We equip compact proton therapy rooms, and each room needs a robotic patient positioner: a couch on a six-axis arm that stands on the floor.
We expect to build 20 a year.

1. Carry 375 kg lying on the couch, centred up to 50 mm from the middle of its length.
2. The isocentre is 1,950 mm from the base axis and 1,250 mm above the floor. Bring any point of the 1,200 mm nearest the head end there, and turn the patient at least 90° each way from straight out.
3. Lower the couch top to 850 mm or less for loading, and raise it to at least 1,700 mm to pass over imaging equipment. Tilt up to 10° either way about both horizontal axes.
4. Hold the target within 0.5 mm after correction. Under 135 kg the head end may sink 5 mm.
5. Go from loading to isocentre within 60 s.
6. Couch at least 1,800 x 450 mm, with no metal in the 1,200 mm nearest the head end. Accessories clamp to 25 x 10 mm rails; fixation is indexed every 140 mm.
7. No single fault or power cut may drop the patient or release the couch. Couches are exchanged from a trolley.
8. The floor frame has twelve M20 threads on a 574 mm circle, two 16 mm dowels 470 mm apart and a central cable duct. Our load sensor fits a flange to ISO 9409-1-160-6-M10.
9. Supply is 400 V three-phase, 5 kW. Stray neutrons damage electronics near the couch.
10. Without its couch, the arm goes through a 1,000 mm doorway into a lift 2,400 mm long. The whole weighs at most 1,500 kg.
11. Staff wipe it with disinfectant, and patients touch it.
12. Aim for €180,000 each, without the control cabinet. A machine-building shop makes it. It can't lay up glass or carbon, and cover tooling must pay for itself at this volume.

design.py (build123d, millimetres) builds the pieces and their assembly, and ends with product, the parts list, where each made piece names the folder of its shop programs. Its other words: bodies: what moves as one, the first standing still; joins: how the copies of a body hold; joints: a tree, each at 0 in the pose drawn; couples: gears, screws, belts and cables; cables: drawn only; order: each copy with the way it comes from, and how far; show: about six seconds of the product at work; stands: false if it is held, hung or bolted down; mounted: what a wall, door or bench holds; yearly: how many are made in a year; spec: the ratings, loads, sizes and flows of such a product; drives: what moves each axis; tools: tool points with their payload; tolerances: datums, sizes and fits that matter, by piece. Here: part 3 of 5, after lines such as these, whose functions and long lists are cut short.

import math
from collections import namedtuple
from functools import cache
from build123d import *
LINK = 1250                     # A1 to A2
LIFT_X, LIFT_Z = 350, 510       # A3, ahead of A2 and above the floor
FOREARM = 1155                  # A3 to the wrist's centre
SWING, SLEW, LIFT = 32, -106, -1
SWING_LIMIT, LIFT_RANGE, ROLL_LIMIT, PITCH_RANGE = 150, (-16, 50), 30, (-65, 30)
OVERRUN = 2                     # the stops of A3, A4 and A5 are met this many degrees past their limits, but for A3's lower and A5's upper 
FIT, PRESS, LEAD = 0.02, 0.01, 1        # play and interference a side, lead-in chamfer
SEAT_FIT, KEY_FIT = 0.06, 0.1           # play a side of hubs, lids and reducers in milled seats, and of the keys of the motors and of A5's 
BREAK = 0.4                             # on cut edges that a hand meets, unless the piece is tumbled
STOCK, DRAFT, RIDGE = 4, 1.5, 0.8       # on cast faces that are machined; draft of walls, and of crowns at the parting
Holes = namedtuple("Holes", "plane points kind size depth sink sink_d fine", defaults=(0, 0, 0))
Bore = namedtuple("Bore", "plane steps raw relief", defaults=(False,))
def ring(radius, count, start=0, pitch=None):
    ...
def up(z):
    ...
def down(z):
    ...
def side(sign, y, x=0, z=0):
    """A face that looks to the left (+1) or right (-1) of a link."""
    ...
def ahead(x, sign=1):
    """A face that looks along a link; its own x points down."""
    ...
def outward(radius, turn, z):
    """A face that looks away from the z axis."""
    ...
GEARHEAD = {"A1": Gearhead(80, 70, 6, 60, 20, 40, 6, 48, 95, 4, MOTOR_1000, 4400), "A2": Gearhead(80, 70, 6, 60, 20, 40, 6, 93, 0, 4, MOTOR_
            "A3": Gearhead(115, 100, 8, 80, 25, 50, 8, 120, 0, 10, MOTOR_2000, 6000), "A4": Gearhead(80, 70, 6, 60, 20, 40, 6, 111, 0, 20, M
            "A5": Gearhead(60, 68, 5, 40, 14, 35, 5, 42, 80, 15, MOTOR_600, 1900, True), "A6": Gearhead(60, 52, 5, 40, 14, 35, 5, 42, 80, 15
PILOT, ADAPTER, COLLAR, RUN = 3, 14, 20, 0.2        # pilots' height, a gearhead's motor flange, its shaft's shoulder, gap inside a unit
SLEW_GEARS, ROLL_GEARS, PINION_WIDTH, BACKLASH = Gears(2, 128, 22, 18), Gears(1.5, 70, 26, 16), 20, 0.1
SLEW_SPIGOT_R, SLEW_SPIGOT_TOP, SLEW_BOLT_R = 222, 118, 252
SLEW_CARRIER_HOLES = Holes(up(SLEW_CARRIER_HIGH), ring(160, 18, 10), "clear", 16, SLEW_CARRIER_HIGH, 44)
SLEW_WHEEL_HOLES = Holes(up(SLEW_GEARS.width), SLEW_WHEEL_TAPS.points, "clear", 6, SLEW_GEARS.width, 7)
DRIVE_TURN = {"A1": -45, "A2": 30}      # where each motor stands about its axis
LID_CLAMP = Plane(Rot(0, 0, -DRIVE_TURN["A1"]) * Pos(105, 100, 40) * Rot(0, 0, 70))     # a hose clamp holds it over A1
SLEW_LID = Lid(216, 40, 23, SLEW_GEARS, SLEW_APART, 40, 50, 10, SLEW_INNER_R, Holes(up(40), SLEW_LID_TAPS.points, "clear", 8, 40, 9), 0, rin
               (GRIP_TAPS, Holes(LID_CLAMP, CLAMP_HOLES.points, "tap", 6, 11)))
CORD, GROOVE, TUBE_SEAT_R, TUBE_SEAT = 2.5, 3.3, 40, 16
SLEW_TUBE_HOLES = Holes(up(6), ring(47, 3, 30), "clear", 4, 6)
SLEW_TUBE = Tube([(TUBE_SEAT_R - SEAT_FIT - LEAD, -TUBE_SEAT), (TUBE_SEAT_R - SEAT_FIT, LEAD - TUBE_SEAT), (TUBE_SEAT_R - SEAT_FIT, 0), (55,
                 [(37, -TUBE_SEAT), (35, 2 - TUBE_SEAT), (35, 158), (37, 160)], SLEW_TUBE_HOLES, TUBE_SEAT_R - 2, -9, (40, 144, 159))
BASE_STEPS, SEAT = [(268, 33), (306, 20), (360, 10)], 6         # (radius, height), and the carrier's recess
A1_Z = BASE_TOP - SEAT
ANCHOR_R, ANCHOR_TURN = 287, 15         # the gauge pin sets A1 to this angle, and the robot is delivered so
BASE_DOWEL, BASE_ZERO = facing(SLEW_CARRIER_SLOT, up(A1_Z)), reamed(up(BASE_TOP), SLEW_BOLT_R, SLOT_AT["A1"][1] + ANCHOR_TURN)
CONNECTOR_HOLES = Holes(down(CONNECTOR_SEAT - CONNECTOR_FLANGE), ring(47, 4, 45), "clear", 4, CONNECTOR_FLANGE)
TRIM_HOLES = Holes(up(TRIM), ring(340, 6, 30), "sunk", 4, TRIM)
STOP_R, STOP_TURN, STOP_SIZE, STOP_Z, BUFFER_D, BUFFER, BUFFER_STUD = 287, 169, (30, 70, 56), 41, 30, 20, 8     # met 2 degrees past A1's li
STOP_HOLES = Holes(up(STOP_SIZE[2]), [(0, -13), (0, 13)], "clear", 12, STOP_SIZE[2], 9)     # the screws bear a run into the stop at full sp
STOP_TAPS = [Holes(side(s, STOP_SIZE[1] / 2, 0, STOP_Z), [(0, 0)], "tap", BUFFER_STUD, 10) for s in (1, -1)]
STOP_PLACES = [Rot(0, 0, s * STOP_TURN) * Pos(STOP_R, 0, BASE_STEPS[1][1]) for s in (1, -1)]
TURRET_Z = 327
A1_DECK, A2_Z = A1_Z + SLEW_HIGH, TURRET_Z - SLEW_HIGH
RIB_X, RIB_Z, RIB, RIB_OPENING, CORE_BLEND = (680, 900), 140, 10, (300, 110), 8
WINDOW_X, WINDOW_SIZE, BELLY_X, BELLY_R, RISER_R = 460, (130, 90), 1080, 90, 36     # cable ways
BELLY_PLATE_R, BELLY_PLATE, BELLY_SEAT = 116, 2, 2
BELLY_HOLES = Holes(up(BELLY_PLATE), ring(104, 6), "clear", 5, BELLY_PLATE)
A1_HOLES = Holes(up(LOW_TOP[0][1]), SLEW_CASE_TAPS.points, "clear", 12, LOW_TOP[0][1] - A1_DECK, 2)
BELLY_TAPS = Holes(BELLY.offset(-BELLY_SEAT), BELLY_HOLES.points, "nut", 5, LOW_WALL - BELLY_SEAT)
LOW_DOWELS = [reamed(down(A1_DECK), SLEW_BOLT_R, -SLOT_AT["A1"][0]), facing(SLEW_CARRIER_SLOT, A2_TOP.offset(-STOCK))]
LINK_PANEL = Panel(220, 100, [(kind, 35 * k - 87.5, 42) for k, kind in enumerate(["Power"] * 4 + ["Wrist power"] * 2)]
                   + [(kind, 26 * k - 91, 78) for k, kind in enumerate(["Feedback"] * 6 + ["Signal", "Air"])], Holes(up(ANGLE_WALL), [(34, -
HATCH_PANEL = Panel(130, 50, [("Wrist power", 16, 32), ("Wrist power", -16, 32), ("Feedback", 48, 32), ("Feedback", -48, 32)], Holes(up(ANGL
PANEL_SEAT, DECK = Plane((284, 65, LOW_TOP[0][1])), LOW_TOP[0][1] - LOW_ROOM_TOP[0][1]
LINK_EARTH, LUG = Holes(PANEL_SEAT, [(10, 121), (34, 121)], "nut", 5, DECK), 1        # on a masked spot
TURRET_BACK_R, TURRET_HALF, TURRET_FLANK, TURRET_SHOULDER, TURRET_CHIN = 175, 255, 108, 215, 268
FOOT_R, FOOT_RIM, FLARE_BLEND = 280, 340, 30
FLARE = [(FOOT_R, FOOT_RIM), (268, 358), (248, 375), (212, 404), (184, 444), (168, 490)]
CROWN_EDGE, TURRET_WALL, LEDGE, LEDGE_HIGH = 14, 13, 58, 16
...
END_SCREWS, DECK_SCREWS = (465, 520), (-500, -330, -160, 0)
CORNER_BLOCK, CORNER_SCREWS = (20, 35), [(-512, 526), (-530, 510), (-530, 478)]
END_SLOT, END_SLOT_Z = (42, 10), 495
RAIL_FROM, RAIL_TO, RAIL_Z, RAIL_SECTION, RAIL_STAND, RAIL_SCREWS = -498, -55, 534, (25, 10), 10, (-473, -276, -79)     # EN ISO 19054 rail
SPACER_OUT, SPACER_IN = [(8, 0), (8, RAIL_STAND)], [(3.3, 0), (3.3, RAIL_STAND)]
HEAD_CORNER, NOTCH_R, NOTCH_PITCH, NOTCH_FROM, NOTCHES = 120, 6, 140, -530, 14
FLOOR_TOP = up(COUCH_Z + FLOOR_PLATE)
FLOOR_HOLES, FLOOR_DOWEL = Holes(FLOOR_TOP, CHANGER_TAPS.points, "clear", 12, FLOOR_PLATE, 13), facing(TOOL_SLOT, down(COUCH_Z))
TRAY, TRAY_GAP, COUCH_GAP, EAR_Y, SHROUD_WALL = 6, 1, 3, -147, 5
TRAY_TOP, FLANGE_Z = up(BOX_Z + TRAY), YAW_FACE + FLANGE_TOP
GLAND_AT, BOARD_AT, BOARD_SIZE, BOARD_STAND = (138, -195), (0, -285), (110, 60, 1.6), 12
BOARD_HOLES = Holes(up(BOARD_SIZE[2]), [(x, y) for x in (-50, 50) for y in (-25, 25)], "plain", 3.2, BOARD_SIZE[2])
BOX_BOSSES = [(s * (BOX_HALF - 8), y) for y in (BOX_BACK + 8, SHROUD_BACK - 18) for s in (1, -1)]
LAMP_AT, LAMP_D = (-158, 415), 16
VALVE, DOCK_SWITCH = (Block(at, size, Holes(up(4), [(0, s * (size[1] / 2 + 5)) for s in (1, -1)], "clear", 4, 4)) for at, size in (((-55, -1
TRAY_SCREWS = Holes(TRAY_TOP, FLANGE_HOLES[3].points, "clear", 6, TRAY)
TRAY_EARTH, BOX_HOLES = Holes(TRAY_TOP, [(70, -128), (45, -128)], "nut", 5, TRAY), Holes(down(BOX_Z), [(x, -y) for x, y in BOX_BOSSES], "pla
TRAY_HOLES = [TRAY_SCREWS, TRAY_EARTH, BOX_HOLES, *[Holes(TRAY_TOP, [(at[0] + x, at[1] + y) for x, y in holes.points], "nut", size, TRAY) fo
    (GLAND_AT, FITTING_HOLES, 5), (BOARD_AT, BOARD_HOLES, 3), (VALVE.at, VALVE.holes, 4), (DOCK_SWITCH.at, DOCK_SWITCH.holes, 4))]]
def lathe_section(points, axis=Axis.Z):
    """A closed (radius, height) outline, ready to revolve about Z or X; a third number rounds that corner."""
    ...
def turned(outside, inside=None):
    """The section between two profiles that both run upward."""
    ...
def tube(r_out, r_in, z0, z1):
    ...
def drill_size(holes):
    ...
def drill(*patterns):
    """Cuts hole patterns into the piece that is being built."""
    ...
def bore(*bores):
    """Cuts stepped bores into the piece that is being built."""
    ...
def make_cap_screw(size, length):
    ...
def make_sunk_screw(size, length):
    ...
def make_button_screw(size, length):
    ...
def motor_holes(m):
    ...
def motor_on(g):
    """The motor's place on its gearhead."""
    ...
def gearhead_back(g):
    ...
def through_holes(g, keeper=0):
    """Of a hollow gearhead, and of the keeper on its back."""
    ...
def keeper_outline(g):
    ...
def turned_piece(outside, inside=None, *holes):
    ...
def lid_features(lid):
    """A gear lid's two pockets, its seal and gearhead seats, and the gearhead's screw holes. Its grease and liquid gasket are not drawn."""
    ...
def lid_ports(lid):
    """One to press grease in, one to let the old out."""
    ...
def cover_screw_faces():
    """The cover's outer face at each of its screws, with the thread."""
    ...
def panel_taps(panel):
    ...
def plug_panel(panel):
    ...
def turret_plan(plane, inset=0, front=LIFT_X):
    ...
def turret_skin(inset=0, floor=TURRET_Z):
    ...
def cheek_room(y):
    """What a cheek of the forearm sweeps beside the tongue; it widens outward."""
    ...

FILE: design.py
@cache
def turret_outside():
    with BuildPart() as body:
        add(turret_skin())
        revolve(side(1, 0, LIFT_X, LIFT_Z).location * turned([(HUB_R - 4, -TONGUE), (HUB_R + 1, 0), (HUB_R - 4, TONGUE)]), Axis((LIFT_X, 0, LIFT_Z), (0, 1, 0)))
        with BuildSketch(Plane.XZ):
            with BuildLine():
                Spline(*FLARE)
                Polyline(FLARE[-1], (0, FLARE[-1][1]), (0, TURRET_Z), (FOOT_R, TURRET_Z), FLARE[0])
            make_face()
        revolve()
        for s in (1, -1):
            loft([cheek_room(s * TONGUE), cheek_room(s * (TONGUE + 100))], ruled=True, mode=Mode.SUBTRACT)
        fillet([e for e in body.edges().filter_by(GeomType.BSPLINE) if FOOT_RIM < e.center().Z and e.bounding_box().max.Z < FLARE[-1][1] and e.center().X < 160], FLARE_BLEND)
        with BuildSketch(Plane(HORN * Rot(90, 0, 0))):      # the cable window parts this rib into the two lugs
            Rectangle(HORN_R, 2 * HORN_HALF, align=(Align.MIN, Align.CENTER))
        extrude(amount=HORN_END, both=True, taper=DRAFT)
    return body.part


def lid_room(stock=0):
    """Where the lid sits: over the seam and behind its front edge."""
    return Solid.make_box(420, 560, 120, Plane(SEAM.location * Pos(LID_FRONT + LID_GAP - stock - 420, -280, stock)))


@cache
def turret_room():
    with BuildPart() as room:
        add(turret_skin(TURRET_WALL, TURRET_Z + 18))
        with Locations((FOOT_DECK[0], 0, FOOT_DECK[1])):        # over the foot's screws
            Box(400, 600, 100, align=(Align.MAX, Align.CENTER, Align.MAX), mode=Mode.SUBTRACT)
        with Locations(SEAM.location * Pos(LID_FRONT + LID_GAP + TURRET_WALL, 0, -LEDGE_HIGH)):     # the ledge under the lid
            Box(500, 600, 200, align=(Align.MAX, Align.CENTER, Align.MIN), mode=Mode.SUBTRACT)
        for s in (1, -1):       # the walls beside the forearm's cheeks
            with Locations(side(s, TONGUE - TURRET_WALL, LIFT_X, LIFT_Z)):
                Cylinder(HUB_R + HUB_GAP + TURRET_WALL, 150, align=(Align.CENTER, Align.CENTER, Align.MIN), mode=Mode.SUBTRACT)
                with Locations((TURRET_CHIN - LIFT_X - TURRET_WALL, 0)):
                    Box(300, 500, 150, align=(Align.MIN, Align.CENTER, Align.MIN), mode=Mode.SUBTRACT)
        revolve(side(-1, 0, LIFT_X, LIFT_Z).location * lathe_section(LIFT_BOSS), Axis((LIFT_X, 0, LIFT_Z), (0, 1, 0)), mode=Mode.SUBTRACT)
        extrude(turret_plan(up(500), LEDGE, LID_FRONT - 26), 230, dir=(0, 0, 1))
        revolve(lathe_section(FOOT_ROOM))
        revolve(side(1, 0, LIFT_X, LIFT_Z).location * turned(BARREL_ROOM), Axis((LIFT_X, 0, LIFT_Z), (0, 1, 0)))
        revolve(side(1, 0, LIFT_X, LIFT_Z).location * lathe_section(BEARING_BOSS), Axis((LIFT_X, 0, LIFT_Z), (0, 1, 0)), mode=Mode.SUBTRACT)
        with BuildSketch(Plane(HORN * Rot(0, 90, 0))):
            RectangleRounded(*LIFT_WINDOW[::-1], 30)
        extrude(amount=HORN_R + 20)
    return room.part


def turret_blank():
    """The turret before its edges are broken."""
    with BuildPart() as turret:
        add(turret_outside())
        add(turret_room(), mode=Mode.SUBTRACT)
        add(lid_room(), mode=Mode.SUBTRACT)
        bore(FOOT_BORE, LIFT_BORE, LIFT_BEARING_BORE)
        drill(FOOT_HOLES, LIFT_TAPS, LID_TAPS, *HORN_TAPS, *TURRET_DOWELS, *TURRET_ZEROS)
    return turret.part


def turret_rims(blank):
    """Its cut edges that lie open: round the foot, under the toes and the tongue, round the lid's seat, and over the step ahead of the lid."""
    sole, seat, step = (faces.sort_by(SortBy.AREA)[-1].outer_wire().edges() for faces in (blank.faces().group_by(Axis.Z)[0], *map(blank.faces().filter_by, (SEAM, Plane(SEAM.location * Rot(0, 90, 0))))))
    foot = sole.filter_by(GeomType.CIRCLE).filter_by(lambda e: abs(e.radius - FOOT_R) < FIT)
    return foot, [e for e in sole if e not in foot], [e for e in seat if e not in step], [e for e in step if e not in seat]


def recess_rims(blank):
    """The edge round each screw recess in the turret's foot."""
    round_about = lambda e, p: all(abs(math.dist(tuple(e @ t)[:2], p) - RECESS_D / 2) < FIT for t in (0, 0.3, 0.6))
    return [e for p in FOOT_HOLES.points for e in blank.edges().filter_by(GeomType.BSPLINE) if round_about(e, p)]


def make_turret():
    with BuildPart() as turret:
        add(turret_blank())
        chamfer([edge for rims in (*turret_rims(turret.part), recess_rims(turret.part)) for edge in rims], BREAK)
    return turret.part


@cache
def lid_skin(inset):
    """The turret's top with its two wells and four dimples, seen from the seam."""
    with BuildPart() as hollows:
        for s in (1, -1):
            with BuildSketch(up(WELL_FLOOR - inset)):
                with Locations((WELL_AT[0], s * WELL_AT[1])):
                    RectangleRounded(WELL_SIZE + 1.62 * inset, WELL_SIZE + 1.62 * inset, 10 + 0.81 * inset)
            extrude(amount=60, taper=-12)
            for x, y, high in LID_SCREWS:
                with Locations((x, s * y, high + LID_WALL - inset)):
                    Cone(DIMPLE_R + 0.7 * inset, DIMPLE_R + 0.7 * inset + 40 * math.tan(math.radians(20)), 40, align=(Align.CENTER, Align.CENTER, Align.MIN))
    with BuildPart() as skin:
        add(SEAM.location.inverse() * turret_skin(inset))
        add(hollows.part, mode=Mode.SUBTRACT)
        fillet(skin.edges(Select.NEW).filter_by(GeomType.BSPLINE).filter_by(lambda e: abs(e.center().Y) > 1), LID_WALL + 1.5 - inset)
    return skin.part


def make_turret_lid():
    with BuildPart() as lid:
        add(lid_skin(0))
        add(lid_skin(LID_WALL), mode=Mode.SUBTRACT)
        with Locations((LID_FRONT, 0, LID_GAP)):
            Box(500, 600, 200, align=(Align.MAX, Align.CENTER, Align.MIN), mode=Mode.INTERSECT)
        drill(*LID_HOLES)
    return lid.part

def adapter_features(r):
    """Outside, inside and holes of the plate between a reducer and its gearhead; z = 0 is the reducer's rear."""
    g, pilot, rim = r.gearhead, r.inner_r + RUN - FIT, r.body_r - 2
    outside = [(rim - LEAD, -r.plate), (rim, LEAD - r.plate), (rim, 0), (pilot, 0), (pilot, PILOT + 1 - LEAD), (pilot - LEAD, PILOT + 1)]
    inside = [(g.pilot / 2 + LEAD / 2, -r.plate), (g.pilot / 2, LEAD / 2 - r.plate), (g.pilot / 2, PILOT + 1)]
    points, thick = ring(g.circle / 2, 4, 45), r.plate + PILOT + 1
    holes = Holes(down(-r.plate), points, "nut", g.screw, thick) if g.hollow else Holes(up(PILOT + 1), points, "clear", g.screw, thick, thick - 8)
    return outside, inside, r.rear._replace(plane=down(-r.plate), kind="clear", depth=r.plate), holes


def make_lift_adapter():
    return turned_piece(*adapter_features(LIFT_REDUCER))


def make_pitch_adapter():
    return turned_piece(*adapter_features(PITCH_REDUCER))


def make_shaft_keeper():
    """Lies under the screws of A5's gearhead, and keeps the plug-in shaft in."""
    g = GEARHEAD["A5"]
    with BuildPart() as keeper:
        extrude(Pos(0, 0, gearhead_back(g)) * keeper_outline(g), -KEEPER)
        drill(through_holes(g, KEEPER))
    return keeper.part


def make_yaw_adapter():
    return turned_piece(*adapter_features(YAW_REDUCER))


def spigot(r, tip, root):
    return [(r - LEAD, tip), (r, tip + LEAD), (r, root)]


def journal(bearing, tip, root):
    """A bearing's seat, and the shoulder for its inner ring."""
    r, shoulder = bearing[0] / 2 + PRESS, bearing[0] / 2 + 5
    return spigot(r, tip, tip + bearing[2]) + [(shoulder, tip + bearing[2]), (shoulder, root)]


LIFT_HUB = (spigot(LIFT_REDUCER.pilot_r - FIT, -5, 0) + HUB_RIM, [(36, -5), (36, BRAKE_SEAT), (BRAKE_R, BRAKE_SEAT), (BRAKE_R, HUB_TOP - LEAD), (BRAKE_R + LEAD, HUB_TOP)],
            HUB_HOLES, HUB_CARRIER_HOLES, CAP_TAPS, HUB_PIN, HUB_DOWEL)
BRAKE_TAPS = Holes(up(BRAKE_SEAT), BRAKE_HOLES.points, "nut", 6, BRAKE_SEAT)
JOURNAL = TONGUE - LIFT_BEARING[2] - CHEEK_IN
LIFT_TRUNNION = (journal(LIFT_BEARING, JOURNAL, 0) + HUB_RIM, [(75, JOURNAL), (74, JOURNAL + LEAD), (74, 16), (96, 16), (96, HUB_TOP)], HUB_HOLES, CAP_TAPS,
                 HUB_PIN._replace(kind="plain", size=12, depth=HUB_FLANGE))


@cache
def make_lift_stop():
    return turned_piece(LIFT_STOP_OUT, None, LIFT_STOP_HOLE)


def make_lift_hub():
    return turned_piece(*LIFT_HUB, BRAKE_TAPS, BRAKE_LEAD_HOLE)


def make_lift_trunnion():
    return turned_piece(*LIFT_TRUNNION)


def make_right_cap():
    return turned_piece(CAP_OUT, None, CAP_HOLES, CAP_CLAMP_TAPS)


def make_left_cap():
    return turned_piece(CAP_OUT, None, CAP_HOLES)


# ================================================================ forearm
def arm_section(x, half, top, bottom, corner, slope):
    """Ten arcs: top and bottom that fall from the mould's parting, nearly flat flanks, four corners. With corner = half it is round."""
    flank, rise, ridge = (math.radians(a) for a in (1 + 19 * (corner / half) ** 6, slope, RIDGE))
    y = half - corner
    run = y + corner * math.sin(rise)
    crown, fall = run * math.tan((rise + ridge) / 2), run / 2 * (math.tan((rise + ridge) / 2) - math.tan((rise - ridge) / 4) / math.cos((rise + ridge) / 2) ** 2)
    high, low = top - crown - corner * math.cos(rise), crown + corner * math.cos(rise) - bottom
    belly = y + corner * math.cos(flank) + ((high - low) / 2 + corner * math.sin(flank)) * math.tan(flank / 2)
    at = lambda z, a: (y + corner * math.cos(a), z + corner * math.sin(a))
    middle = (flank + math.pi / 2 - rise) / 2
    right = [(run / 2, fall - bottom), at(low, rise - math.pi / 2), at(low, -middle), at(low, -flank), (belly, (high + low) / 2),
             at(high, flank), at(high, middle), at(high, math.pi / 2 - rise), (run / 2, top - fall)]
    points = [(0, -bottom), *right, (0, top), *[(-u, v) for u, v in right[::-1]], (0, -bottom)]
    with BuildSketch(Plane.YZ.offset(x)) as section:
        with BuildLine():
            for k in range(0, 20, 2):
                ThreePointArc(*points[k:k + 3])
        make_face()
    return section.sketch


def panel_outline(s, depth):
    """The sunk panel's outline, at a depth under the flank."""
    (x0, y0, *_), (x1, y1, *_) = ARM_ROWS[2], ARM_ROWS[4]
    along = Vector(x1 - x0, s * (y1 - y0)).normalized()
    flank = Plane(Vector(x0, s * y0) - along * (x0 / along.X), along, Vector(-along.Y, along.X) * s)
    with BuildSketch(flank.offset(-depth)) as outline:
        Polygon(*[(x / along.X, -s * z) for x, z in PANEL][::s], align=None)
        fillet(outline.vertices(), PANEL_CORNER)
        offset(amount=-1.2 * depth)
    return outline.sketch


@cache
def forearm_outside():
    with BuildPart() as body:
        loft([arm_section(*row) for row in ARM_ROWS])
        revolve(side(1, 0).location * lathe_section([(0, -CHEEK_OUT), (HUB_R - 1, -CHEEK_OUT, 14), (HUB_R + 4, 0), (HUB_R - 1, CHEEK_OUT, 14), (0, CHEEK_OUT)]), Axis.Y)
        for s in (1, -1):
            with BuildPart(mode=Mode.PRIVATE) as panel:
                loft([panel_outline(s, PANEL_DEEP), panel_outline(s, -6)])
                fillet(panel.faces().filter_by(GeomType.PLANE).sort_by(SortBy.AREA)[-2].edges(), PANEL_BLEND)
            add(panel.part, mode=Mode.SUBTRACT)
        with BuildSketch(side(-1, CLAMP_PAD, CLAMP_X[1])):
            RectangleRounded(CLAMP_WIDE + 2, 2 * CLAMP_R + 2, 6)
        extrude(amount=-28, taper=-10)
    return body.part


@cache
def forearm_room():
    with BuildPart() as room:
        loft([arm_section(*row) for row in ARM_ROOM_ROWS])
        with Locations(side(1, 0)):     # the rings that the hubs are screwed to
            Cylinder(CAP_R + 14, 2 * CHEEK_OUT, mode=Mode.SUBTRACT)
        with Locations([Rot(0, LIFT_RANGE[1] + OVERRUN - WINDOW_TURN, 0) * horn_face(s * HORN_AT[1], -1) * Pos(0, 0, BUFFER) for s in (1, -1)]):      # the gussets of A3's upper stop
            Box(140, GUSSET, 100, align=(Align.CENTER, Align.CENTER, Align.MIN), mode=Mode.SUBTRACT)
        with Locations(HATCH):
            Cylinder(*HATCH_BOSS, align=(Align.CENTER, Align.CENTER, Align.MAX), mode=Mode.SUBTRACT)
        revolve(HATCH.location * turned([(BELLY_R, -50), (BELLY_R, -HATCH_SEAT), (BELLY_PLATE_R + 3, -HATCH_SEAT), (BELLY_PLATE_R + 2, 25)]), Axis(HATCH.origin, HATCH.z_dir))
        with BuildSketch(Plane.XZ):
            with Locations((0, FORK_RISE)):
                Circle(FORK_R)
        extrude(amount=CHEEK_IN + CORED_GAP, both=True)
        for s in (1, -1):       # the shelves of its lower stop, between top and flank
            with Locations(Rot(0, LIFT_RANGE[0] - LIFT_OVERRUN - WINDOW_TURN, 0) * horn_face(s * SHELF_Y) * Pos(SHELF_R - HORN_AT[0], 0, LIFT_STOP)):
                Box(80, CHEEK_OUT - SHELF_Y, 60, align=(Align.MIN, Align.MIN if s > 0 else Align.MAX, Align.MIN), mode=Mode.SUBTRACT)
        with BuildSketch(Plane.XZ):
            with Locations((FORK_LIP, FORK_RISE)):
                Rectangle(FORK_LIP + FORK_R + 20, 2 * FORK_R + 40, align=(Align.MAX, Align.CENTER))
            Rectangle(FORK_CHIN, FORK_R + 10, align=(Align.MIN, Align.MAX))
        extrude(amount=CHEEK_IN + CORED_GAP, both=True)
        with Locations(side(-1, CHEEK_IN + BRAKE_LEAD_Z + BRAKE_NOTCH / 2).location * Rot(0, 0, BRAKE_LEAD_TURN)):        # the notch for the safety brake's lead
            Box(CAP_R + 20, BRAKE_NOTCH, BRAKE_NOTCH / 2 + BRAKE_LEAD_Z, align=(Align.MIN, Align.CENTER, Align.MAX))
        revolve(lathe_section([(0, 700), (ROLL_BODY_R - STOCK, 700), (ROLL_BODY_R - STOCK, ROLL_X + 60), (0, ROLL_X + 60)], Axis.X), Axis.X)
        half = [(CAP_R - STOCK - 1, -CHEEK_OUT - 30), (CAP_R - STOCK, -CAP_SEAT - STOCK), (HUB_BORE_R - STOCK, -CAP_SEAT - STOCK)]
        revolve(side(1, 0).location * turned(half + [(r, -y) for r, y in half[::-1]]), Axis.Y)
    return room.part


def make_forearm():
    with BuildPart() as arm:
        add(forearm_outside())
        add(forearm_room(), mode=Mode.SUBTRACT)
        bore(*CHEEK_BORES, NOSE_BORE)
        drill(*CHEEK_TAPS, NOSE_TAPS, PAD_TAPS, HATCH_TAPS, CHEEK_HOISTS, CHEEK_DOWEL, CHEEK_ZERO, NOSE_DOWEL)
    return arm.part


def make_forearm_hatch():
    return turned_piece([(BELLY_PLATE_R, 0), (BELLY_PLATE_R, BELLY_PLATE)], None, BELLY_HOLES, HATCH_HOLES)


def make_hatch_panel():
    return plug_panel(HATCH_PANEL)


def make_roll_band():
    return turned_piece(BAND_OUT, BAND_IN, BAND_HOLES, BAND_DOWEL, *BAND_PINS)


# ================================================================ wrist
@cache
def head_outside():
    with BuildPart() as body:
        revolve(side(1, 0).location * lathe_section([(0, -HEAD_RIGHT), (HEAD_R, -HEAD_RIGHT), (HEAD_R, HEAD_LEFT - 6, 4), (HEAD_R - 6, HEAD_LEFT), (0, HEAD_LEFT)]), Axis.Y)
        revolve(lathe_section(HEAD_COLLAR, Axis.X), Axis.X)
        with Locations(ahead(-190).location * Pos(0, NECK_Y)):
            Cylinder(NECK_R, 150, align=(Align.CENTER, Align.CENTER, Align.MIN))
        fillet(body.edges().filter_by(GeomType.BSPLINE), WRIST_BLEND)
        revolve(Rot(180 - ROLL_POCKET_HALF, 0, 0) * lathe_section(ROLL_POCKET, Axis.X), Axis.X, 2 * ROLL_POCKET_HALF, mode=Mode.SUBTRACT)
    return body.part


def head_hatch_blank(gap=0):
    """The hatch's outline, from its seat forward."""
    with BuildPart() as blank:
        with BuildSketch(Plane.YZ):
            with Locations((HEAD_WINDOW_Y, 0)):
                RectangleRounded(*[size + 2 * gap for size in HEAD_HATCH], 8 + gap)
        extrude(amount=HEAD_R + 35)
        with Locations(side(1, 0)):
            Cylinder(HEAD_R - HEAD_HATCH_WALL, 2 * HEAD_R, mode=Mode.SUBTRACT)
    return blank.part


def make_head_hatch():
    with BuildPart() as hatch:
        add(head_hatch_blank())
        with Locations(side(1, 0)):
            Cylinder(HEAD_R, 2 * HEAD_R, mode=Mode.INTERSECT)
        drill(*HEAD_HATCH_HOLES)
    return hatch.part


@cache
def head_room():
    with BuildPart() as room:
        r = PITCH_REDUCER.body_r
        revolve(side(1, 0).location * turned([(r - STOCK, -HEAD_RIGHT - 45), (r - STOCK, -56), (r + 4, -48, 2), (r + 4, 86, 12), (68, 86, 4), (62, 77), (50, 77), (50, HEAD_LEFT + 40)]), Axis.Y)
        with Locations(ahead(HEAD_BACK - 55).location * Pos(0, NECK_Y)):
            Cylinder(NECK_BORE_R, 320, align=(Align.CENTER, Align.CENTER, Align.MIN))
        with BuildSketch(Plane.YZ):
            with Locations((HEAD_WINDOW_Y, 0)):
                RectangleRounded(*HEAD_WINDOW, 5)
        extrude(amount=HEAD_R)
        add(head_hatch_blank(HEAD_HATCH_GAP))
    return room.part


def pitch_arc():
    """The way of A5's stop pin on the head's left face."""
    return Edge.make_circle(PITCH_STOP_R, start_angle=-PITCH_RANGE[1] - PITCH_OVERRUN, end_angle=OVERRUN - PITCH_RANGE[0])


def pitch_slot():
    with BuildSketch(side(1, HEAD_LEFT)) as slot:
        SlotArc(pitch_arc(), PITCH_SLOT[0])
    return slot.sketch


def make_wrist_head():
    with BuildPart() as head:
        add(head_outside())
        add(head_room(), mode=Mode.SUBTRACT)
        bore(*HEAD_BORES)
        revolve(lathe_section(COLLAR_CUT, Axis.X), Axis.X, mode=Mode.SUBTRACT)
        extrude(pitch_slot(), -PITCH_SLOT[1], mode=Mode.SUBTRACT)
        drill(FLUTES, RING_TAPS, *HEAD_TAPS, *HEAD_DOWELS, *HEAD_ZEROS, *HEAD_HATCH_TAPS)
    return head.part


def ring_outline():
    with BuildSketch() as outline:
        Circle(RING_R[1])
        Circle(RING_R[0], mode=Mode.SUBTRACT)
        with Locations(FLUTE_AT):
            Circle(FLUTE_D / 2 - 1)
        Circle(RING_R[1], mode=Mode.INTERSECT)
    return outline.sketch


def make_clamp_ring():
    with BuildPart() as clamp:
        extrude(ring_outline(), RING)
        drill(RING_HOLES)
    return clamp.part


def pear(plane, inset=0):
    """A wrist cheek: round about A5, narrowing to the A6 motor."""
    big, small = PEAR_R - inset, PEAR_TOP_R - inset
    lean = math.asin((big - small) / PEAR_Z)
    a, b = (big * math.cos(lean), big * math.sin(lean)), (small * math.cos(lean), PEAR_Z + small * math.sin(lean))
    with BuildSketch(plane) as outline:
        with BuildLine():
            ThreePointArc((-a[0], a[1]), (0, -big), a)
            Line(a, b)
            ThreePointArc(b, (0, PEAR_Z + small), (-b[0], b[1]))
            Line((-b[0], b[1]), (-a[0], a[1]))
        make_face()
    return outline.sketch


@cache
def housing_outside():
    with BuildPart() as body:
        extrude(pear(CHEEK[-1]), -sum(FORK_OUT.values()))
        revolve(lathe_section(THROAT))
        fillet([e for e in body.edges() if e.geom_type in (GeomType.BSPLINE, GeomType.HYPERBOLA)], WRIST_BLEND)
    return body.part


@cache
def housing_room():
    with BuildPart() as throat:
        revolve(lathe_section(THROAT_ROOM))
        for s, r in ((-1, MOTOR_WINDOW_R), (1, CABLE_WINDOW_R)):
            with Locations(side(s, 0, 0, PEAR_Z)):
                Cylinder(r, FORK_OUT[s] + 45, align=(Align.CENTER, Align.CENTER, Align.MIN))
        split(bisect_by=up(THROAT_FLOOR))
    with BuildPart() as gap:
        with BuildSketch(side(-1, FORK_IN[-1])) as outline:
            Circle(FORK_CLEAR)
            for turn in (180 - PITCH_RANGE[1], 20):     # the head's neck at the end of its swing, and the same relief in front
                with Locations(Rot(0, 0, turn)):
                    Rectangle(175, 2 * (NECK_R + 7), align=(Align.MIN, Align.CENTER))
            fillet([v for v in outline.vertices() if v.Y > 0 and Vector(v).length < FORK_CLEAR + 1], CORE_BLEND)
        extrude(amount=-sum(FORK_IN.values()))
        fillet([e for e in gap.edges().filter_by(Plane.XZ) if e.bounding_box().min.Z > HEAD_R / 2 and abs(e.center().X) < HEAD_R], CORE_BLEND / 2)
        with BuildSketch(side(-1, FORK_IN[-1])):
            with Locations((0, 30)):
                Rectangle(340, 190, align=(Align.CENTER, Align.MAX))
            Circle(190, mode=Mode.INTERSECT)
        extrude(amount=-sum(FORK_IN.values()))
        for s, r in ((-1, PITCH_BORE_R), (1, TRUNNION_R)):
            with Locations(side(s, 0)):
                Cylinder(r - STOCK, FORK_OUT[s] + 45, align=(Align.CENTER, Align.CENTER, Align.MIN))
    return throat.part, gap.part


def make_wrist_housing():
    with BuildPart() as housing:
        add(housing_outside())
        add(housing_room(), mode=Mode.SUBTRACT)
        bore(*FORK_BORES)
        revolve(tube(THROAT_R + 1, YAW_NECK_R, NECK_TOP, YAW_SEAT), mode=Mode.SUBTRACT)
        drill(*FORK_TAPS[-1], *FORK_TAPS[1], YAW_TAPS, FORK_DOWEL, YAW_DOWEL, *FORK_PINS, THROAT_PORT)
    return housing.part


PITCH_TOP = PITCH_NECK + PITCH_FLANGE
PITCH_HUB = (spigot(PITCH_REDUCER.pilot_r - FIT, -5, 0) + spigot(PITCH_BORE_R - SEAT_FIT, 0, PITCH_NECK) + [(PITCH_FLANGE_R, PITCH_NECK), (PITCH_FLANGE_R, PITCH_TOP - LEAD), (PITCH_FLANGE_R - LEAD, PITCH_TOP)],
             [(24, -5), (24, PITCH_TOP)], PITCH_HUB_HOLES, PITCH_CARRIER_HOLES, PITCH_HUB_PIN, PITCH_HUB_DOWEL)
PITCH_JOURNAL, PITCH_STEP = HEAD_LEFT - PITCH_BEARING[2] - FORK_OUT[1], -FORK_WALL
PITCH_TRUNNION = (journal(PITCH_BEARING, PITCH_JOURNAL, PITCH_STEP) + spigot(TRUNNION_R - SEAT_FIT, PITCH_STEP, 0) + [(PITCH_BORE_R, 0), (PITCH_BORE_R, 7), (PITCH_BORE_R - LEAD, 8)],
                  [(29, PITCH_JOURNAL), (25, PITCH_JOURNAL + 4), (25, 0), (33, 8)], TRUNNION_HOLES)


def make_pitch_hub():
    return turned_piece(*PITCH_HUB)


def make_pitch_trunnion():
    return turned_piece(*PITCH_TRUNNION)


@cache
def make_wrist_cover():
    high, edge = PEAR_HIGH, 0.45 * PEAR_HIGH
    with BuildPart() as room:
        extrude(pear(Plane.XY, PEAR_WALL), high - PEAR_WALL)
        fillet(room.edges().group_by(Axis.Z)[-1], edge - PEAR_WALL)
        with Locations(*PEAR_SCREWS):
            Cylinder(PEAR_BOSS_R, 2 * high, mode=Mode.SUBTRACT)
        with Locations((0, PEAR_Z)):
            Cylinder(KNOB_ROOM_R, KNOB_HIGH - PEAR_WALL, align=(Align.CENTER, Align.CENTER, Align.MIN))
    with BuildPart() as cover:
        extrude(pear(Plane.XY), high)
        fillet(cover.edges().group_by(Axis.Z)[-1], edge)
        for z, r, top in ((0, PEAR_R - edge - 2, high + 3), (PEAR_Z, PEAR_TOP_R - edge - 2, KNOB_HIGH)):      # raised discs over the hub and the window
            with Locations((0, z, high - 1)):
                Cone(r, r - 4, top - high + 1, align=(Align.CENTER, Align.CENTER, Align.MIN))
        add(room.part, mode=Mode.SUBTRACT)
        drill(PEAR_HOLES)
    return cover.part


def make_tool_flange():
    return turned_piece(FLANGE_OUT, FLANGE_IN, *FLANGE_HOLES, *FLANGE_PINS)


# ================================================================ couch
def across(s, x):
    """A face that looks to the couch's side; on it, points are (y, z) for s = 1 and (-y, z) for s = -1."""
    return Plane((s * x, 0, 0), (0, s, 0), (s, 0, 0))


FLOOR_MIDDLE, END_Y = COUCH_Z + FLOOR_PLATE / 2, COUCH_FOOT + WALL_PLATE / 2
FLOOR_PILOT = Bore(down(COUCH_Z), [(2 * ISO_PILOT_R, 6)], 0)
FLOOR_POCKET, FLOOR_POCKET_AT, FLOOR_POCKET_DEEP = (440, 160), (0, -440), 19
FLOOR_TAPS = [Holes(across(s, INNER_HALF), [(s * y, FLOOR_MIDDLE) for y in FLOOR_SCREWS], "tap", 8, 20) for s in (1, -1)]
END_TAPS = [Holes(across(s, INNER_HALF), [(s * END_Y, z) for z in END_SCREWS], "tap", 5, 15) for s in (1, -1)]
RIB_HOLES = [Holes(down(COUCH_Z), [(s * x, -y) for s in (1, -1) for x in xs], "clear", 8, FLOOR_PLATE, 9) for y, xs in zip(RIB_Y, (FRONT_SCREWS, RIB_SCREWS, RIB_SCREWS))]
SIDE_DECK_SCREWS = [(s * (COUCH_HALF - WALL_PLATE / 2), y) for s in (1, -1) for y in DECK_SCREWS]
DECK_HOLES, DECK_TAP = Holes(up(DECK_PLATE), SIDE_DECK_SCREWS + [(s * RIB_DECK_X, y) for s in (1, -1) for y in RIB_Y], "sunk", 4, DECK_PLATE), 12
TOP_X = [s * (INNER_HALF - BEAM_THICK / 2) for s in (1, -1)]
TOP_HOLES = Holes(up(COUCH_TOP), [(x, y) for x in TOP_X for y in TOP_SCREWS], "clear", 8, TOP_PLATE)
TOP_CLAMP_HOLES = Holes(up(TOP_CLAMP[2]), [(0, y) for y in TOP_SCREWS], "sunk", 8, TOP_CLAMP[2])
RAIL_HOLES = Holes(up(RAIL_SECTION[1]), [(y, 0) for y in RAIL_SCREWS], "sunk", 6, RAIL_SECTION[1])
BEAM_HOLES = Holes(up(BEAM_THICK), [(y, z - BEAM_Z) for y, z in BEAM_BOLTS], "clear", 10, BEAM_THICK)
BEAM_TAPS = Holes(side(1, BEAM_HIGH, 0, BEAM_THICK / 2), [(y, 0) for y in TOP_SCREWS], "tap", 8, 20)
CORNER_TAPS = Holes(across(1, CORNER_BLOCK[0]), CORNER_SCREWS, "nut", 5, CORNER_BLOCK[0])
NOTCHES_AT = [(s * (COUCH_HALF - 2), NOTCH_FROM + k * NOTCH_PITCH) for s in (1, -1) for k in range(NOTCHES)]     # they index the patient's supports

def floor_outline():
    with BuildSketch(up(COUCH_Z)) as outline:
        with Locations((0, COUCH_FOOT + WALL_PLATE)):
            Rectangle(2 * INNER_HALF, COUCH_FRONT - COUCH_FOOT - WALL_PLATE, align=(Align.CENTER, Align.MIN))
        Circle(SHROUD_R)
        fillet([v for v in outline.vertices() if abs(v.Y - COUCH_FRONT) < 1 and abs(v.X) < SHROUD_R], 12)
    return outline.sketch


def floor_pocket():
    with BuildSketch(FLOOR_TOP) as outline:
        with Locations(FLOOR_POCKET_AT):
            RectangleRounded(*FLOOR_POCKET, 12)
    return outline.sketch


def make_couch_floor():
    with BuildPart() as plate:
        extrude(floor_outline(), FLOOR_PLATE)
        extrude(floor_pocket(), -FLOOR_POCKET_DEEP, mode=Mode.SUBTRACT)
        drill(FLOOR_HOLES, *RIB_HOLES)
        rims = [wire for k in (0, -1) for wire in plate.faces().sort_by(Axis.Z)[k].wires() if wire.length > math.pi * drill_size(FLOOR_HOLES) + 1]     # outline, pocket and counterbores
        chamfer([edge for wire in rims for edge in wire.edges()], BREAK)
        bore(FLOOR_PILOT)
        drill(FLOOR_DOWEL, *FLOOR_TAPS)
    return plate.part


def side_holes(s):
    """Screws into the floor, the end plate with its corner block, and through the beam into the ribs; threads for the rail and the deck."""
    face, at = across(s, COUCH_HALF), lambda points: [(s * y, z) for y, z in points]
    return [Holes(face, at((y, FLOOR_MIDDLE) for y in FLOOR_SCREWS), "sunk", 8, WALL_PLATE), Holes(face, at([(END_Y, z) for z in END_SCREWS] + CORNER_SCREWS), "sunk", 5, WALL_PLATE),
            Holes(face, at(BEAM_BOLTS), "sunk", 10, WALL_PLATE), Holes(face, at((y, RAIL_Z) for y in RAIL_SCREWS), "nut", 6, WALL_PLATE),
            Holes(up(WALL_TOP), [p for p in SIDE_DECK_SCREWS if p[0] * s > 0], "tap", 4, DECK_TAP)]


def couch_side(s):
    with BuildPart() as plate:
        with Locations((s * (COUCH_HALF - WALL_PLATE / 2), COUCH_FOOT, COUCH_Z)):
            Box(WALL_PLATE, COUCH_FRONT - COUCH_FOOT, WALL_TOP - COUCH_Z, align=(Align.CENTER, Align.MIN, Align.MIN))
        chamfer(plate.edges().group_by(Axis.X, reverse=s > 0)[0], BREAK)
        drill(*side_holes(s))
    return plate.part


def make_right_couch_side():
    return couch_side(1)


def make_left_couch_side():
    return couch_side(-1)


def end_slot():
    with BuildSketch(side(-1, -COUCH_FOOT, 0, END_SLOT_Z)) as slot:
        SlotOverall(*END_SLOT, rotation=90)
    return slot.sketch


def make_couch_end():
    with BuildPart() as plate:
        with Locations((0, END_Y, COUCH_Z)):
            Box(2 * INNER_HALF, WALL_PLATE, WALL_TOP - COUCH_Z, align=(Align.CENTER, Align.CENTER, Align.MIN))
        extrude(end_slot(), -WALL_PLATE, mode=Mode.SUBTRACT)
        chamfer(plate.edges().group_by(Axis.Y)[0], BREAK)
        drill(*END_TAPS)
    return plate.part


@cache
def make_corner_block():
    """Stands on the floor plate and bears the deck's corner."""
    with BuildPart() as block:
        with Locations((0, COUCH_FOOT + WALL_PLATE, COUCH_Z + FLOOR_PLATE)):
            Box(*CORNER_BLOCK, WALL_TOP - COUCH_Z - FLOOR_PLATE, align=(Align.MIN, Align.MIN, Align.MIN))
        drill(CORNER_TAPS)
    return block.part


def rib_taps(floor_screws):
    """Threads in a cross plate's four edges: for the floor, the deck and both sides."""
    return [Holes(down(COUCH_Z + FLOOR_PLATE), [(s * x, 0) for s in (1, -1) for x in floor_screws], "tap", 8, 22), Holes(up(WALL_TOP), [(s * RIB_DECK_X, 0) for s in (1, -1)], "tap", 4, DECK_TAP),
            *[Holes(across(s, RIB_HALF), [(0, z) for _, z in BEAM_BOLTS[:2]], "tap", 10, 22) for s in (1, -1)]]


def cross_plate(floor_screws):
    with BuildPart() as plate:
        with Locations((0, 0, COUCH_Z + FLOOR_PLATE)):
            Box(2 * RIB_HALF, RIB_PLATE, WALL_TOP - COUCH_Z - FLOOR_PLATE, align=(Align.CENTER, Align.CENTER, Align.MIN))
        drill(*rib_taps(floor_screws))
    return plate.part


def make_couch_front():
    return cross_plate(FRONT_SCREWS)


@cache
def make_couch_rib():
    return cross_plate(RIB_SCREWS)


def deck_outline():
    with BuildSketch() as outline:
        with Locations((0, COUCH_FOOT)):
            Rectangle(2 * COUCH_HALF, COUCH_FRONT - COUCH_FOOT, align=(Align.CENTER, Align.MIN))
        fillet(outline.vertices(), 2)
        with Locations(NOTCHES_AT):
            Circle(NOTCH_R, mode=Mode.SUBTRACT)
    return outline.sketch


def make_couch_deck():
    with BuildPart() as deck:
        extrude(deck_outline(), DECK_PLATE)
        chamfer(deck.edges().filter_by(Plane.XY), BREAK)
        drill(DECK_HOLES)
    return deck.part


def beam_outline():
    with BuildSketch() as outline:
        Polygon((BEAM_ROOT, 0), (BEAM_TIP - BEAM_RAKE, 0), (BEAM_TIP, BEAM_HIGH - CHORD), (BEAM_TIP, BEAM_HIGH), (BEAM_ROOT, BEAM_HIGH), align=None)
    return outline.sketch


def lattice_cell():
    """The diamond between two crosses, and the triangles over and under the next cross."""
    p, low, high, middle = LATTICE_PITCH / 2, CHORD - STRUT / 2, BEAM_HIGH - CHORD + STRUT / 2, BEAM_HIGH / 2
    windows = []
    for corners in ([(-p, middle), (0, low), (p, middle), (0, high)], [(0, low), (2 * p, low), (p, middle)], [(0, high), (p, middle), (2 * p, high)]):
        with BuildSketch() as window:
            Polygon(*[(LATTICE_FROM + x, y) for x, y in corners], align=None)
            offset(amount=-STRUT / 2, kind=Kind.INTERSECTION)
            fillet(window.vertices(), LATTICE_R)
        windows.append(window.face())
    return windows


@cache
def make_couch_beam():
    """Two chords of high-modulus carbon on a thin lattice web; the root is solid, with bonded sleeves and thread inserts."""
    with BuildPart() as beam:
        with BuildSketch():
            add(beam_outline())
            with Locations([(k * LATTICE_PITCH, 0) for k in range(LATTICE_CELLS)]):
                add(lattice_cell(), mode=Mode.SUBTRACT)
            with Locations((LATTICE_CELLS * LATTICE_PITCH, 0)):     # the rake takes the last bay's lower triangle
                add(lattice_cell()[::2], mode=Mode.SUBTRACT)
        extrude(amount=BEAM_THICK)
        with BuildSketch(Plane.XY, up((BEAM_THICK + BEAM_WEB) / 2)):
            with Locations((LATTICE_FROM - LATTICE_PITCH / 2, CHORD)):
                Rectangle(BEAM_TIP, BEAM_HIGH - 2 * CHORD, align=(Align.MIN, Align.MIN))
        extrude(amount=(BEAM_THICK - BEAM_WEB) / 2, mode=Mode.SUBTRACT)
        drill(BEAM_HOLES, BEAM_TAPS)
    return beam.part


def top_outline():
    with BuildSketch(up(COUCH_TOP - TOP_PLATE)) as outline:
        with Locations((0, COUCH_FRONT + 2)):
            Rectangle(2 * COUCH_HALF, COUCH_HEAD - COUCH_FRONT - 2, align=(Align.CENTER, Align.MIN))
        fillet(outline.vertices().group_by(Axis.Y)[-1], HEAD_CORNER)
    return outline.sketch


def make_couch_top():
    """Carbon skins 2 thick on a foam core, solid where it bears and is screwed; no metal is in the treatment field. It lies on the beams, and lifts off for another insert
    once its two clamps are undone
    The head end sinks about 7.6 mm under 227 kg, of which the ribbed box gives 1.3, and 4.5 mm under 135 kg."""
    with BuildPart() as top:
        extrude(top_outline(), TOP_PLATE)
        drill(TOP_HOLES, Holes(up(COUCH_TOP), [p for p in NOTCHES_AT if p[1] > COUCH_FRONT], "plain", 2 * NOTCH_R, TOP_PLATE))
    return top.part


@cache
def make_top_clamp():
    with BuildPart() as bar:
        with Locations((0, sum(TOP_SCREWS) / 2)):
            Box(*TOP_CLAMP, align=(Align.CENTER, Align.CENTER, Align.MIN))
        drill(TOP_CLAMP_HOLES)
    return bar.part


@cache
def make_side_rail():
    with BuildPart() as rail:
        with Locations((RAIL_FROM, 0)):
            Box(RAIL_TO - RAIL_FROM, *RAIL_SECTION, align=(Align.MIN, Align.CENTER, Align.MIN))
        chamfer(rail.edges().filter_by(Plane.XY), BREAK)
        drill(RAIL_HOLES)
    return rail.part


@cache
def make_rail_spacer():
    return turned_piece(SPACER_OUT, SPACER_IN)


BOSS_R, BOSS_PILOT, BOSS_HIGH = 6.5, 3.8, 30
HOOD_TOP, BOX_FRONT = COUCH_Z - COUCH_GAP, SHROUD_BACK - 0.5


def shroud_outline(z, inset=0, back=SHROUD_BACK):
    """Round in front, and widened on the right over the hose's fitting."""
    with BuildSketch(up(z)) as outline:
        Circle(SHROUD_R - inset)
        with Locations((0, back)):
            Rectangle(2 * (SHROUD_R - inset), -back, align=(Align.CENTER, Align.MIN))
            Rectangle(BOX_HALF - inset, EAR_Y - inset - back, align=(Align.MIN, Align.MIN))
        fillet([v for v in outline.vertices() if abs(v.Y - EAR_Y + inset) < 1], 6)
    return outline.sketch


def box_outline(z):
    with BuildSketch(up(z)) as outline:
        with Locations((0, BOX_BACK)):
            RectangleRounded(2 * BOX_HALF, BOX_FRONT - BOX_BACK, 8, align=(Align.CENTER, Align.MIN))
    return outline.sketch


def tray_outline():
    with BuildSketch() as outline:
        add([shroud_outline(0, SHROUD_WALL + TRAY_GAP, SHROUD_BACK - 20), box_outline(0)])
        Circle(SENSOR_R + 2, mode=Mode.SUBTRACT)
        with Locations(GLAND_AT):
            Circle(GLAND_D / 2, mode=Mode.SUBTRACT)
    return outline.sketch


def make_service_tray():
    with BuildPart() as tray:
        extrude(Pos(0, 0, BOX_Z) * tray_outline(), TRAY)
        chamfer(tray.edges().filter_by(Plane.XY), BREAK)
        drill(*TRAY_HOLES)
    return tray.part


def make_changer_shroud():
    """A skirt round the flange and a wall round the tray, open to the box; its ledge lies between the two, round the tray's spacers."""
    with BuildPart() as shroud:
        extrude(shroud_outline(BOX_Z), HOOD_TOP - BOX_Z)
        extrude(shroud_outline(BOX_Z, SHROUD_WALL), HOOD_TOP - BOX_Z, mode=Mode.SUBTRACT)
        revolve(turned([(SHROUD_R - 2, SHROUD_Z), (SHROUD_R, SHROUD_Z + 2), (SHROUD_R, BOX_Z)],
                       [(FLANGE_R + 2, SHROUD_Z), (FLANGE_R + 2, SHROUD_Z + PRINT_WALL), (SHROUD_R - PRINT_WALL, SHROUD_Z + PRINT_WALL), (SHROUD_R - PRINT_WALL, FLANGE_Z), (110, FLANGE_Z), (110, BOX_Z)]))
        with Locations((*DOCK_SWITCH.at, BOX_Z + TRAY - 1)):        # the wall is thin in front of the dock switch
            Box(DOCK_SWITCH.size[0] + 1, DOCK_SWITCH.size[1] + 2, HOOD_TOP - BOX_Z, align=(Align.CENTER, Align.CENTER, Align.MIN), mode=Mode.SUBTRACT)
        drill(Holes(up(BOX_Z), TRAY_SCREWS.points, "plain", 2 * (SPACER_OUT[0][0] + 0.3), RAIL_STAND))
    return shroud.part


LAMP_FACE = side(-1, -BOX_BACK, *LAMP_AT)


def make_interface_box():
    """A hood over the board, screwed from below; it slides off backward while the couch is on."""
    floor = BOX_Z + TRAY
    with BuildPart() as box:
        extrude(box_outline(floor), HOOD_TOP - floor)
        offset(amount=-PRINT_WALL, openings=box.faces().sort_by(Axis.Z)[0])
        with Locations([(x, y, floor) for x, y in BOX_BOSSES]):
            Cylinder(BOSS_R, BOSS_HIGH, align=(Align.CENTER, Align.CENTER, Align.MIN))
        drill(BOX_HOLES._replace(plane=down(floor), size=BOSS_PILOT, depth=BOSS_HIGH))
        with Locations((PRINT_WALL - SHROUD_R, BOX_FRONT, floor)):      # open to the shroud
            Box(SHROUD_R + BOX_HALF - 12, 4 * PRINT_WALL, HOOD_TOP - PRINT_WALL - floor, align=(Align.MIN, Align.CENTER, Align.MIN), mode=Mode.SUBTRACT)
        drill(Holes(LAMP_FACE, [(0, 0)], "plain", LAMP_D + 0.3, PRINT_WALL))
    return box.part


def make_interface_board():
    with BuildPart() as board:
        Box(*BOARD_SIZE, align=(Align.CENTER, Align.CENTER, Align.MIN))
        drill(BOARD_HOLES)
    return board.part


# ================================================================ where everything stands
BASE = Rot(0, 0, SWING - ANCHOR_TURN)
LOW = Rot(0, 0, SWING)
TURRET = LOW * Pos(LINK, 0, 0) * Rot(0, 0, SLEW)
ARM = TURRET * Pos(LIFT_X, 0, LIFT_Z) * Rot(0, -LIFT, 0)
HEAD = ARM * Pos(FOREARM, 0, 0)
HOUSING = HEAD * Rot(0, LIFT, 0)
YAW = -SWING - SLEW
COUCH = HOUSING * Rot(0, 0, YAW)
FLIP, UPWARD, DOWNWARD, FORWARD = Rot(180, 0, 0), (0, 0, 1), (0, 0, -1), (1, 0, 0)
AXES, GEARED, DIRECT = list(GEARHEAD), ("A1", "A2", "A4"), ("A3", "A5", "A6")


def spot(place, x=0, y=0, z=0):
    return [round(v, 3) for v in (place * Pos(x, y, z)).position]


def way(place, x=0, y=0, z=1):
    return [round(v, 6) for v in ((place * Pos(x, y, z)).position - place.position).normalized()]


def aimed(place, toward):
    """The quarter turn of a motor that points its sockets most nearly that way."""
    return max((place * Rot(0, 0, a) for a in range(0, 360, 90)), key=lambda at: Vector(way(at, 1, 0, 0)).dot(Vector(toward)))


CASE = {"A1": LOW * Pos(0, 0, A1_Z) * Rot(0, 0, DRIVE_TURN["A1"]), "A2": TURRET * Pos(0, 0, A2_Z) * Rot(0, 0, DRIVE_TURN["A2"]),
        "A3": TURRET * side(-1, CHEEK_IN, LIFT_X, LIFT_Z).location, "A4": ARM * ahead(ROLL_FACE).location,
        "A5": HEAD * side(-1, PITCH_FACE).location, "A6": HOUSING * Pos(0, 0, YAW_FACE)}
CARRIER = {"A1": BASE * Pos(0, 0, A1_Z), "A2": LOW * Pos(LINK, 0, A2_Z), "A3": ARM * side(-1, CHEEK_IN).location, "A4": CASE["A4"],
           "A5": HOUSING * side(-1, PITCH_FACE).location, "A6": COUCH * Pos(0, 0, YAW_FACE)}
CASE_ON = {"A1": "low link", "A2": "turret", "A3": "turret", "A4": "forearm", "A5": "wrist head", "A6": "wrist housing"}
CARRIER_ON = {"A1": "base", "A2": "low link", "A3": "forearm", "A4": "wrist head", "A5": "wrist housing", "A6": "couch"}
LID, REDUCER = {"A1": SLEW_LID, "A2": SLEW_LID, "A4": ROLL_LID}, {"A3": LIFT_REDUCER, "A5": PITCH_REDUCER, "A6": YAW_REDUCER}
LID_AT = {"A1": CASE["A1"] * Pos(0, 0, SLEW_SPIGOT_TOP), "A2": CASE["A2"] * Pos(0, 0, SLEW_SPIGOT_TOP), "A4": CASE["A4"] * down(-ROLL_LONG).location}
WHEEL_AT = {**LID_AT, "A4": CASE["A4"] * down(-ROLL_WHEEL_Z).location}
SEAL_AT = {a: LID_AT[a] * Pos(0, 0, LID[a].high - LID[a].seal_high) for a in GEARED}
ADAPTER_AT = {a: CASE[a] * Pos(0, 0, -REDUCER[a].length) for a in DIRECT}
FACE_AT = {**{a: LID_AT[a] * Pos(LID[a].apart, 0, LID[a].high) * FLIP for a in GEARED}, **{a: ADAPTER_AT[a] * Pos(0, 0, -REDUCER[a].plate) for a in DIRECT}}
SHAFT_AT = {a: FACE_AT[a] * Rot(0, 0, 180 / LID[a].gears.pinion if a in GEARED else 0) for a in AXES}
PINION_BEARING_AT = SHAFT_AT["A4"] * Pos(0, 0, PINION_SHOULDER)
GEARHEAD_AT = {a: FACE_AT[a] * Rot(0, 0, turn) for a, turn in zip(AXES, (-45, -45, 0, 0, 180, -90))}
SOCKETS_TOWARD = [way(LOW, 0, 1, 0), way(TURRET, -1, 0, 0), way(TURRET, -1, 0, 0), way(ARM, 0, 1, 0), way(HEAD, 0, -1, 0), way(HOUSING, 1, 0, 0)]
MOTOR_AT = {a: aimed(GEARHEAD_AT[a] * motor_on(GEARHEAD[a]), toward) for a, toward in zip(AXES, SOCKETS_TOWARD)}
MOTOR = {a: g.motor for a, g in GEARHEAD.items()}

TRIM_AT, BELLY_AT, TURRET_LID_AT = BASE * Pos(0, 0, BASE_STEPS[2][1]), LOW * BELLY_TAPS.plane.location, TURRET * SEAM.location
STOP_AT = [BASE * at for at in STOP_PLACES]
ON_HORNS = [TURRET * taps.plane.location for taps in HORN_TAPS]
BUFFER_AT, LIFT_BUFFER_AT, LIFT_STOP_AT = [at * STOP_TAPS[k].plane.location for at, k in zip(STOP_AT, (1, 0))] + ON_HORNS[:2], ON_HORNS[2:4], ON_HORNS[4:]
TUBE = {"A1": SLEW_TUBE, "A2": SLEW_TUBE, "A4": ROLL_TUBE}
O_RING_AT = {a: CARRIER[a] * Pos(0, 0, TUBE[a].groove_z + GROOVE / 2) for a in GEARED}
HATCH_AT = ARM * HATCH_TAPS.plane.location
PANEL_AT = [LOW * PANEL_SEAT.location, HATCH_AT * HATCH_PANEL_AT]
TRUNNION_AT = ARM * side(1, CHEEK_IN).location
CAP_AT = [at * Pos(0, 0, HUB_TOP) for at in (CARRIER["A3"], TRUNNION_AT)]
LIFT_BEARING_AT = TURRET * side(1, TONGUE - LIFT_BEARING[2], LIFT_X, LIFT_Z).location
CLAMP_AT = [CAP_AT[0] * Pos(CLAMP_X[0], 0, CAP) * Rot(0, 0, 90), ARM * PAD_TAPS.plane.location * Rot(0, 0, 90), LID_AT["A1"] * LID_CLAMP.location]
GRIP_AT = LID_AT["A2"] * Pos(0, 0, SLEW_LID.high + LID_SCREWS[1][2])
BAND_AT = ARM * ahead(ROLL_X).location
ROLL_BEARING_AT, RING_AT = BAND_AT * Pos(0, 0, BAND_BEARING), HEAD * ahead(JOURNAL_X[0], -1).location
PITCH_BEARING_AT, PITCH_TRUNNION_AT = HEAD * side(1, HEAD_LEFT - PITCH_BEARING[2]).location, HOUSING * CHEEK[1].location
PEAR_AT = {-1: HOUSING * CHEEK[-1].location, 1: PITCH_TRUNNION_AT * Rot(0, 0, 180)}
SENSOR_AT = CARRIER["A6"] * Pos(0, 0, FLANGE_TOP)
MASTER_AT = SENSOR_AT * Pos(0, 0, SENSOR)
TOOL_AT = MASTER_AT * Pos(0, 0, CHANGER[0])
FITTING_AT = [TURRET_LID_AT * Pos(WELL_AT[0], -WELL_AT[1], WELL_FLOOR), COUCH * Pos(*GLAND_AT, BOX_Z) * FLIP]
BEAM_AT = [COUCH * across(1, x).location * Pos(0, BEAM_Z) for x in (INNER_HALF - BEAM_THICK, -INNER_HALF)]
RAIL_AT = [COUCH * Plane((s * (COUCH_HALF + RAIL_STAND), 0, RAIL_Z), (0, 1, 0), (s, 0, 0)).location for s in (1, -1)]
CORNER_AT = [COUCH * Pos(x, 0, 0) for x in (INNER_HALF - CORNER_BLOCK[0], -INNER_HALF)]
RIB_AT, TOP_CLAMP_AT = [COUCH * Pos(0, y, 0) for y in RIB_Y], [COUCH * Pos(x, 0, COUCH_TOP) for x in TOP_X]
DECK_AT, BOARD_PLACE = COUCH * Pos(0, 0, WALL_TOP), COUCH * TRAY_TOP.location * Pos(*BOARD_AT, BOARD_STAND)
VALVE_AT, DOCK_AT = (COUCH * TRAY_TOP.location * Pos(*block.at) for block in (VALVE, DOCK_SWITCH))


def seats(place, holes):
    """Where each screw of a hole pattern bears."""
    return [place * holes.plane.location * Pos(x, y, -holes.sink) for x, y in holes.points]


def one(plane):
    return Holes(plane, [(0, 0)], "clear", 0, 0)


COVER_FACES = [LOW * face.location for face, _ in cover_screw_faces()]
LUG_AT = [at * Rot(0, 0, turn) for at, turn in zip(seats(LOW, LINK_EARTH) + seats(COUCH, TRAY_EARTH), (-90, 90, 0, 0))]
SCREW_PLUG_AT = [at for a in GEARED for at in seats(LID_AT[a], lid_ports(LID[a]))] + seats(HOUSING, THROAT_PORT)
STOP_PIN_AT = [BAND_AT * outward(ROLL_STOP_R, 0, ROLL_STOP_Z).location, seats(HOUSING, FORK_PINS[0])[0] * Pos(0, 0, HEAD_LEFT - PITCH_SLOT[1] + 1 - FORK_OUT[1])]
SPACER_AT = [at * Pos(x, y, -RAIL_STAND) for at in RAIL_AT for x, y in RAIL_HOLES.points] + seats(CARRIER["A6"], FLANGE_HOLES[3])
# kind, body and place of the fourteen plugs on the link and the four on the hatch
PLUGGED = [(kind, body, at * taps.plane.location) for panel, body, at in zip((LINK_PANEL, HATCH_PANEL), ("low link", "forearm"), PANEL_AT) for (kind, *_), taps in zip(panel.plugs, panel_taps(panel))]
# Every joint between a reducer and a link, and each face from the flange to the couch, is clocked by a dowel: the piece that it is pressed into, its body, and the hole.
DOWELLED = [(piece, body, holes.size, seats(at, holes)[0] * Pos(0, 0, -holes.depth)) for piece, body, at, patterns in (
    ("Base plate-1", "base", BASE, [BASE_DOWEL]), ("Low link-1", "low link", LOW, LOW_DOWELS), ("Turret-1", "turret", TURRET, TURRET_DOWELS),
    ("Lift hub-1", "forearm", CARRIER["A3"], [HUB_DOWEL]), ("Forearm-1", "forearm", ARM, [NOSE_DOWEL, CHEEK_DOWEL]), ("Roll band-1", "forearm", BAND_AT, [BAND_DOWEL]),
    ("Wrist head-1", "wrist head", HEAD, HEAD_DOWELS), ("Pitch hub-1", "wrist housing", CARRIER["A5"], [PITCH_HUB_DOWEL]), ("Wrist housing-1", "wrist housing", HOUSING, [YAW_DOWEL, FORK_DOWEL]),
    ("Tool flange-1", "couch", CARRIER["A6"], FLANGE_PINS[:1]), ("Force sensor-1", "couch", SENSOR_AT, [SENSOR_DOWEL]), ("Couch floor-1", "couch", COUCH, [FLOOR_DOWEL])) for holes in patterns]
CAP_HEAD, SUNK, BUTTON = ("ISO4762", make_cap_screw), ("ISO10642", make_sunk_screw), ("ISO7380", make_button_screw)
SLEWS, WRISTS = ("A1", "A2"), ("A5", "A6")
# name: (kind, thread, length, sets)
SCREWS = {
    "Trim screw": (SUNK, 4, 12, [("base", seats(TRIM_AT, TRIM_HOLES))]),
    "Connector screw, thread lock": (CAP_HEAD, 4, 12, [("base", seats(BASE, CONNECTOR_HOLES))]),
    "Stop screw": (CAP_HEAD, 12, 65, [("base", [p for at in STOP_AT for p in seats(at, STOP_HOLES)])]),
    "Tube screw, thread lock": (CAP_HEAD, 4, 12, [(CARRIER_ON[a], seats(CARRIER[a], ROLL_TUBE_HOLES if a == "A4" else SLEW_TUBE_HOLES)) for a in GEARED]),

    "Slew carrier screw": (CAP_HEAD, 16, 80, [(CARRIER_ON[a], seats(CARRIER[a], SLEW_CARRIER_HOLES)) for a in SLEWS]),
    "Slew case screw": (CAP_HEAD, 12, 45, [("low link", seats(LOW, A1_HOLES)), ("turret", seats(TURRET, FOOT_HOLES))]),
    "Slew wheel screw, thread lock": (CAP_HEAD, 6, 20, [(a + " input", seats(WHEEL_AT[a], SLEW_WHEEL_HOLES)) for a in SLEWS]),
    "Slew lid screw": (CAP_HEAD, 8, 45, [(CASE_ON[a], seats(LID_AT[a], SLEW_LID.screws)) for a in SLEWS]),
    "Gearhead screw": (CAP_HEAD, 6, 16, [(CASE_ON[a], seats(LID_AT[a], lid_features(LID[a])[2])) for a in GEARED]),
    "Pinion screw, thread lock": (CAP_HEAD, 8, 16, [(a + " pinion", seats(SHAFT_AT[a], one(up(COLLAR + PINION_WIDTH + 2)))) for a in GEARED]),
    "Motor screw": (CAP_HEAD, 6, 16, [(CASE_ON[a], seats(MOTOR_AT[a] * Pos(0, 0, -MOTOR[a].flange) * FLIP, motor_holes(MOTOR[a]))) for a in AXES[:4]]),
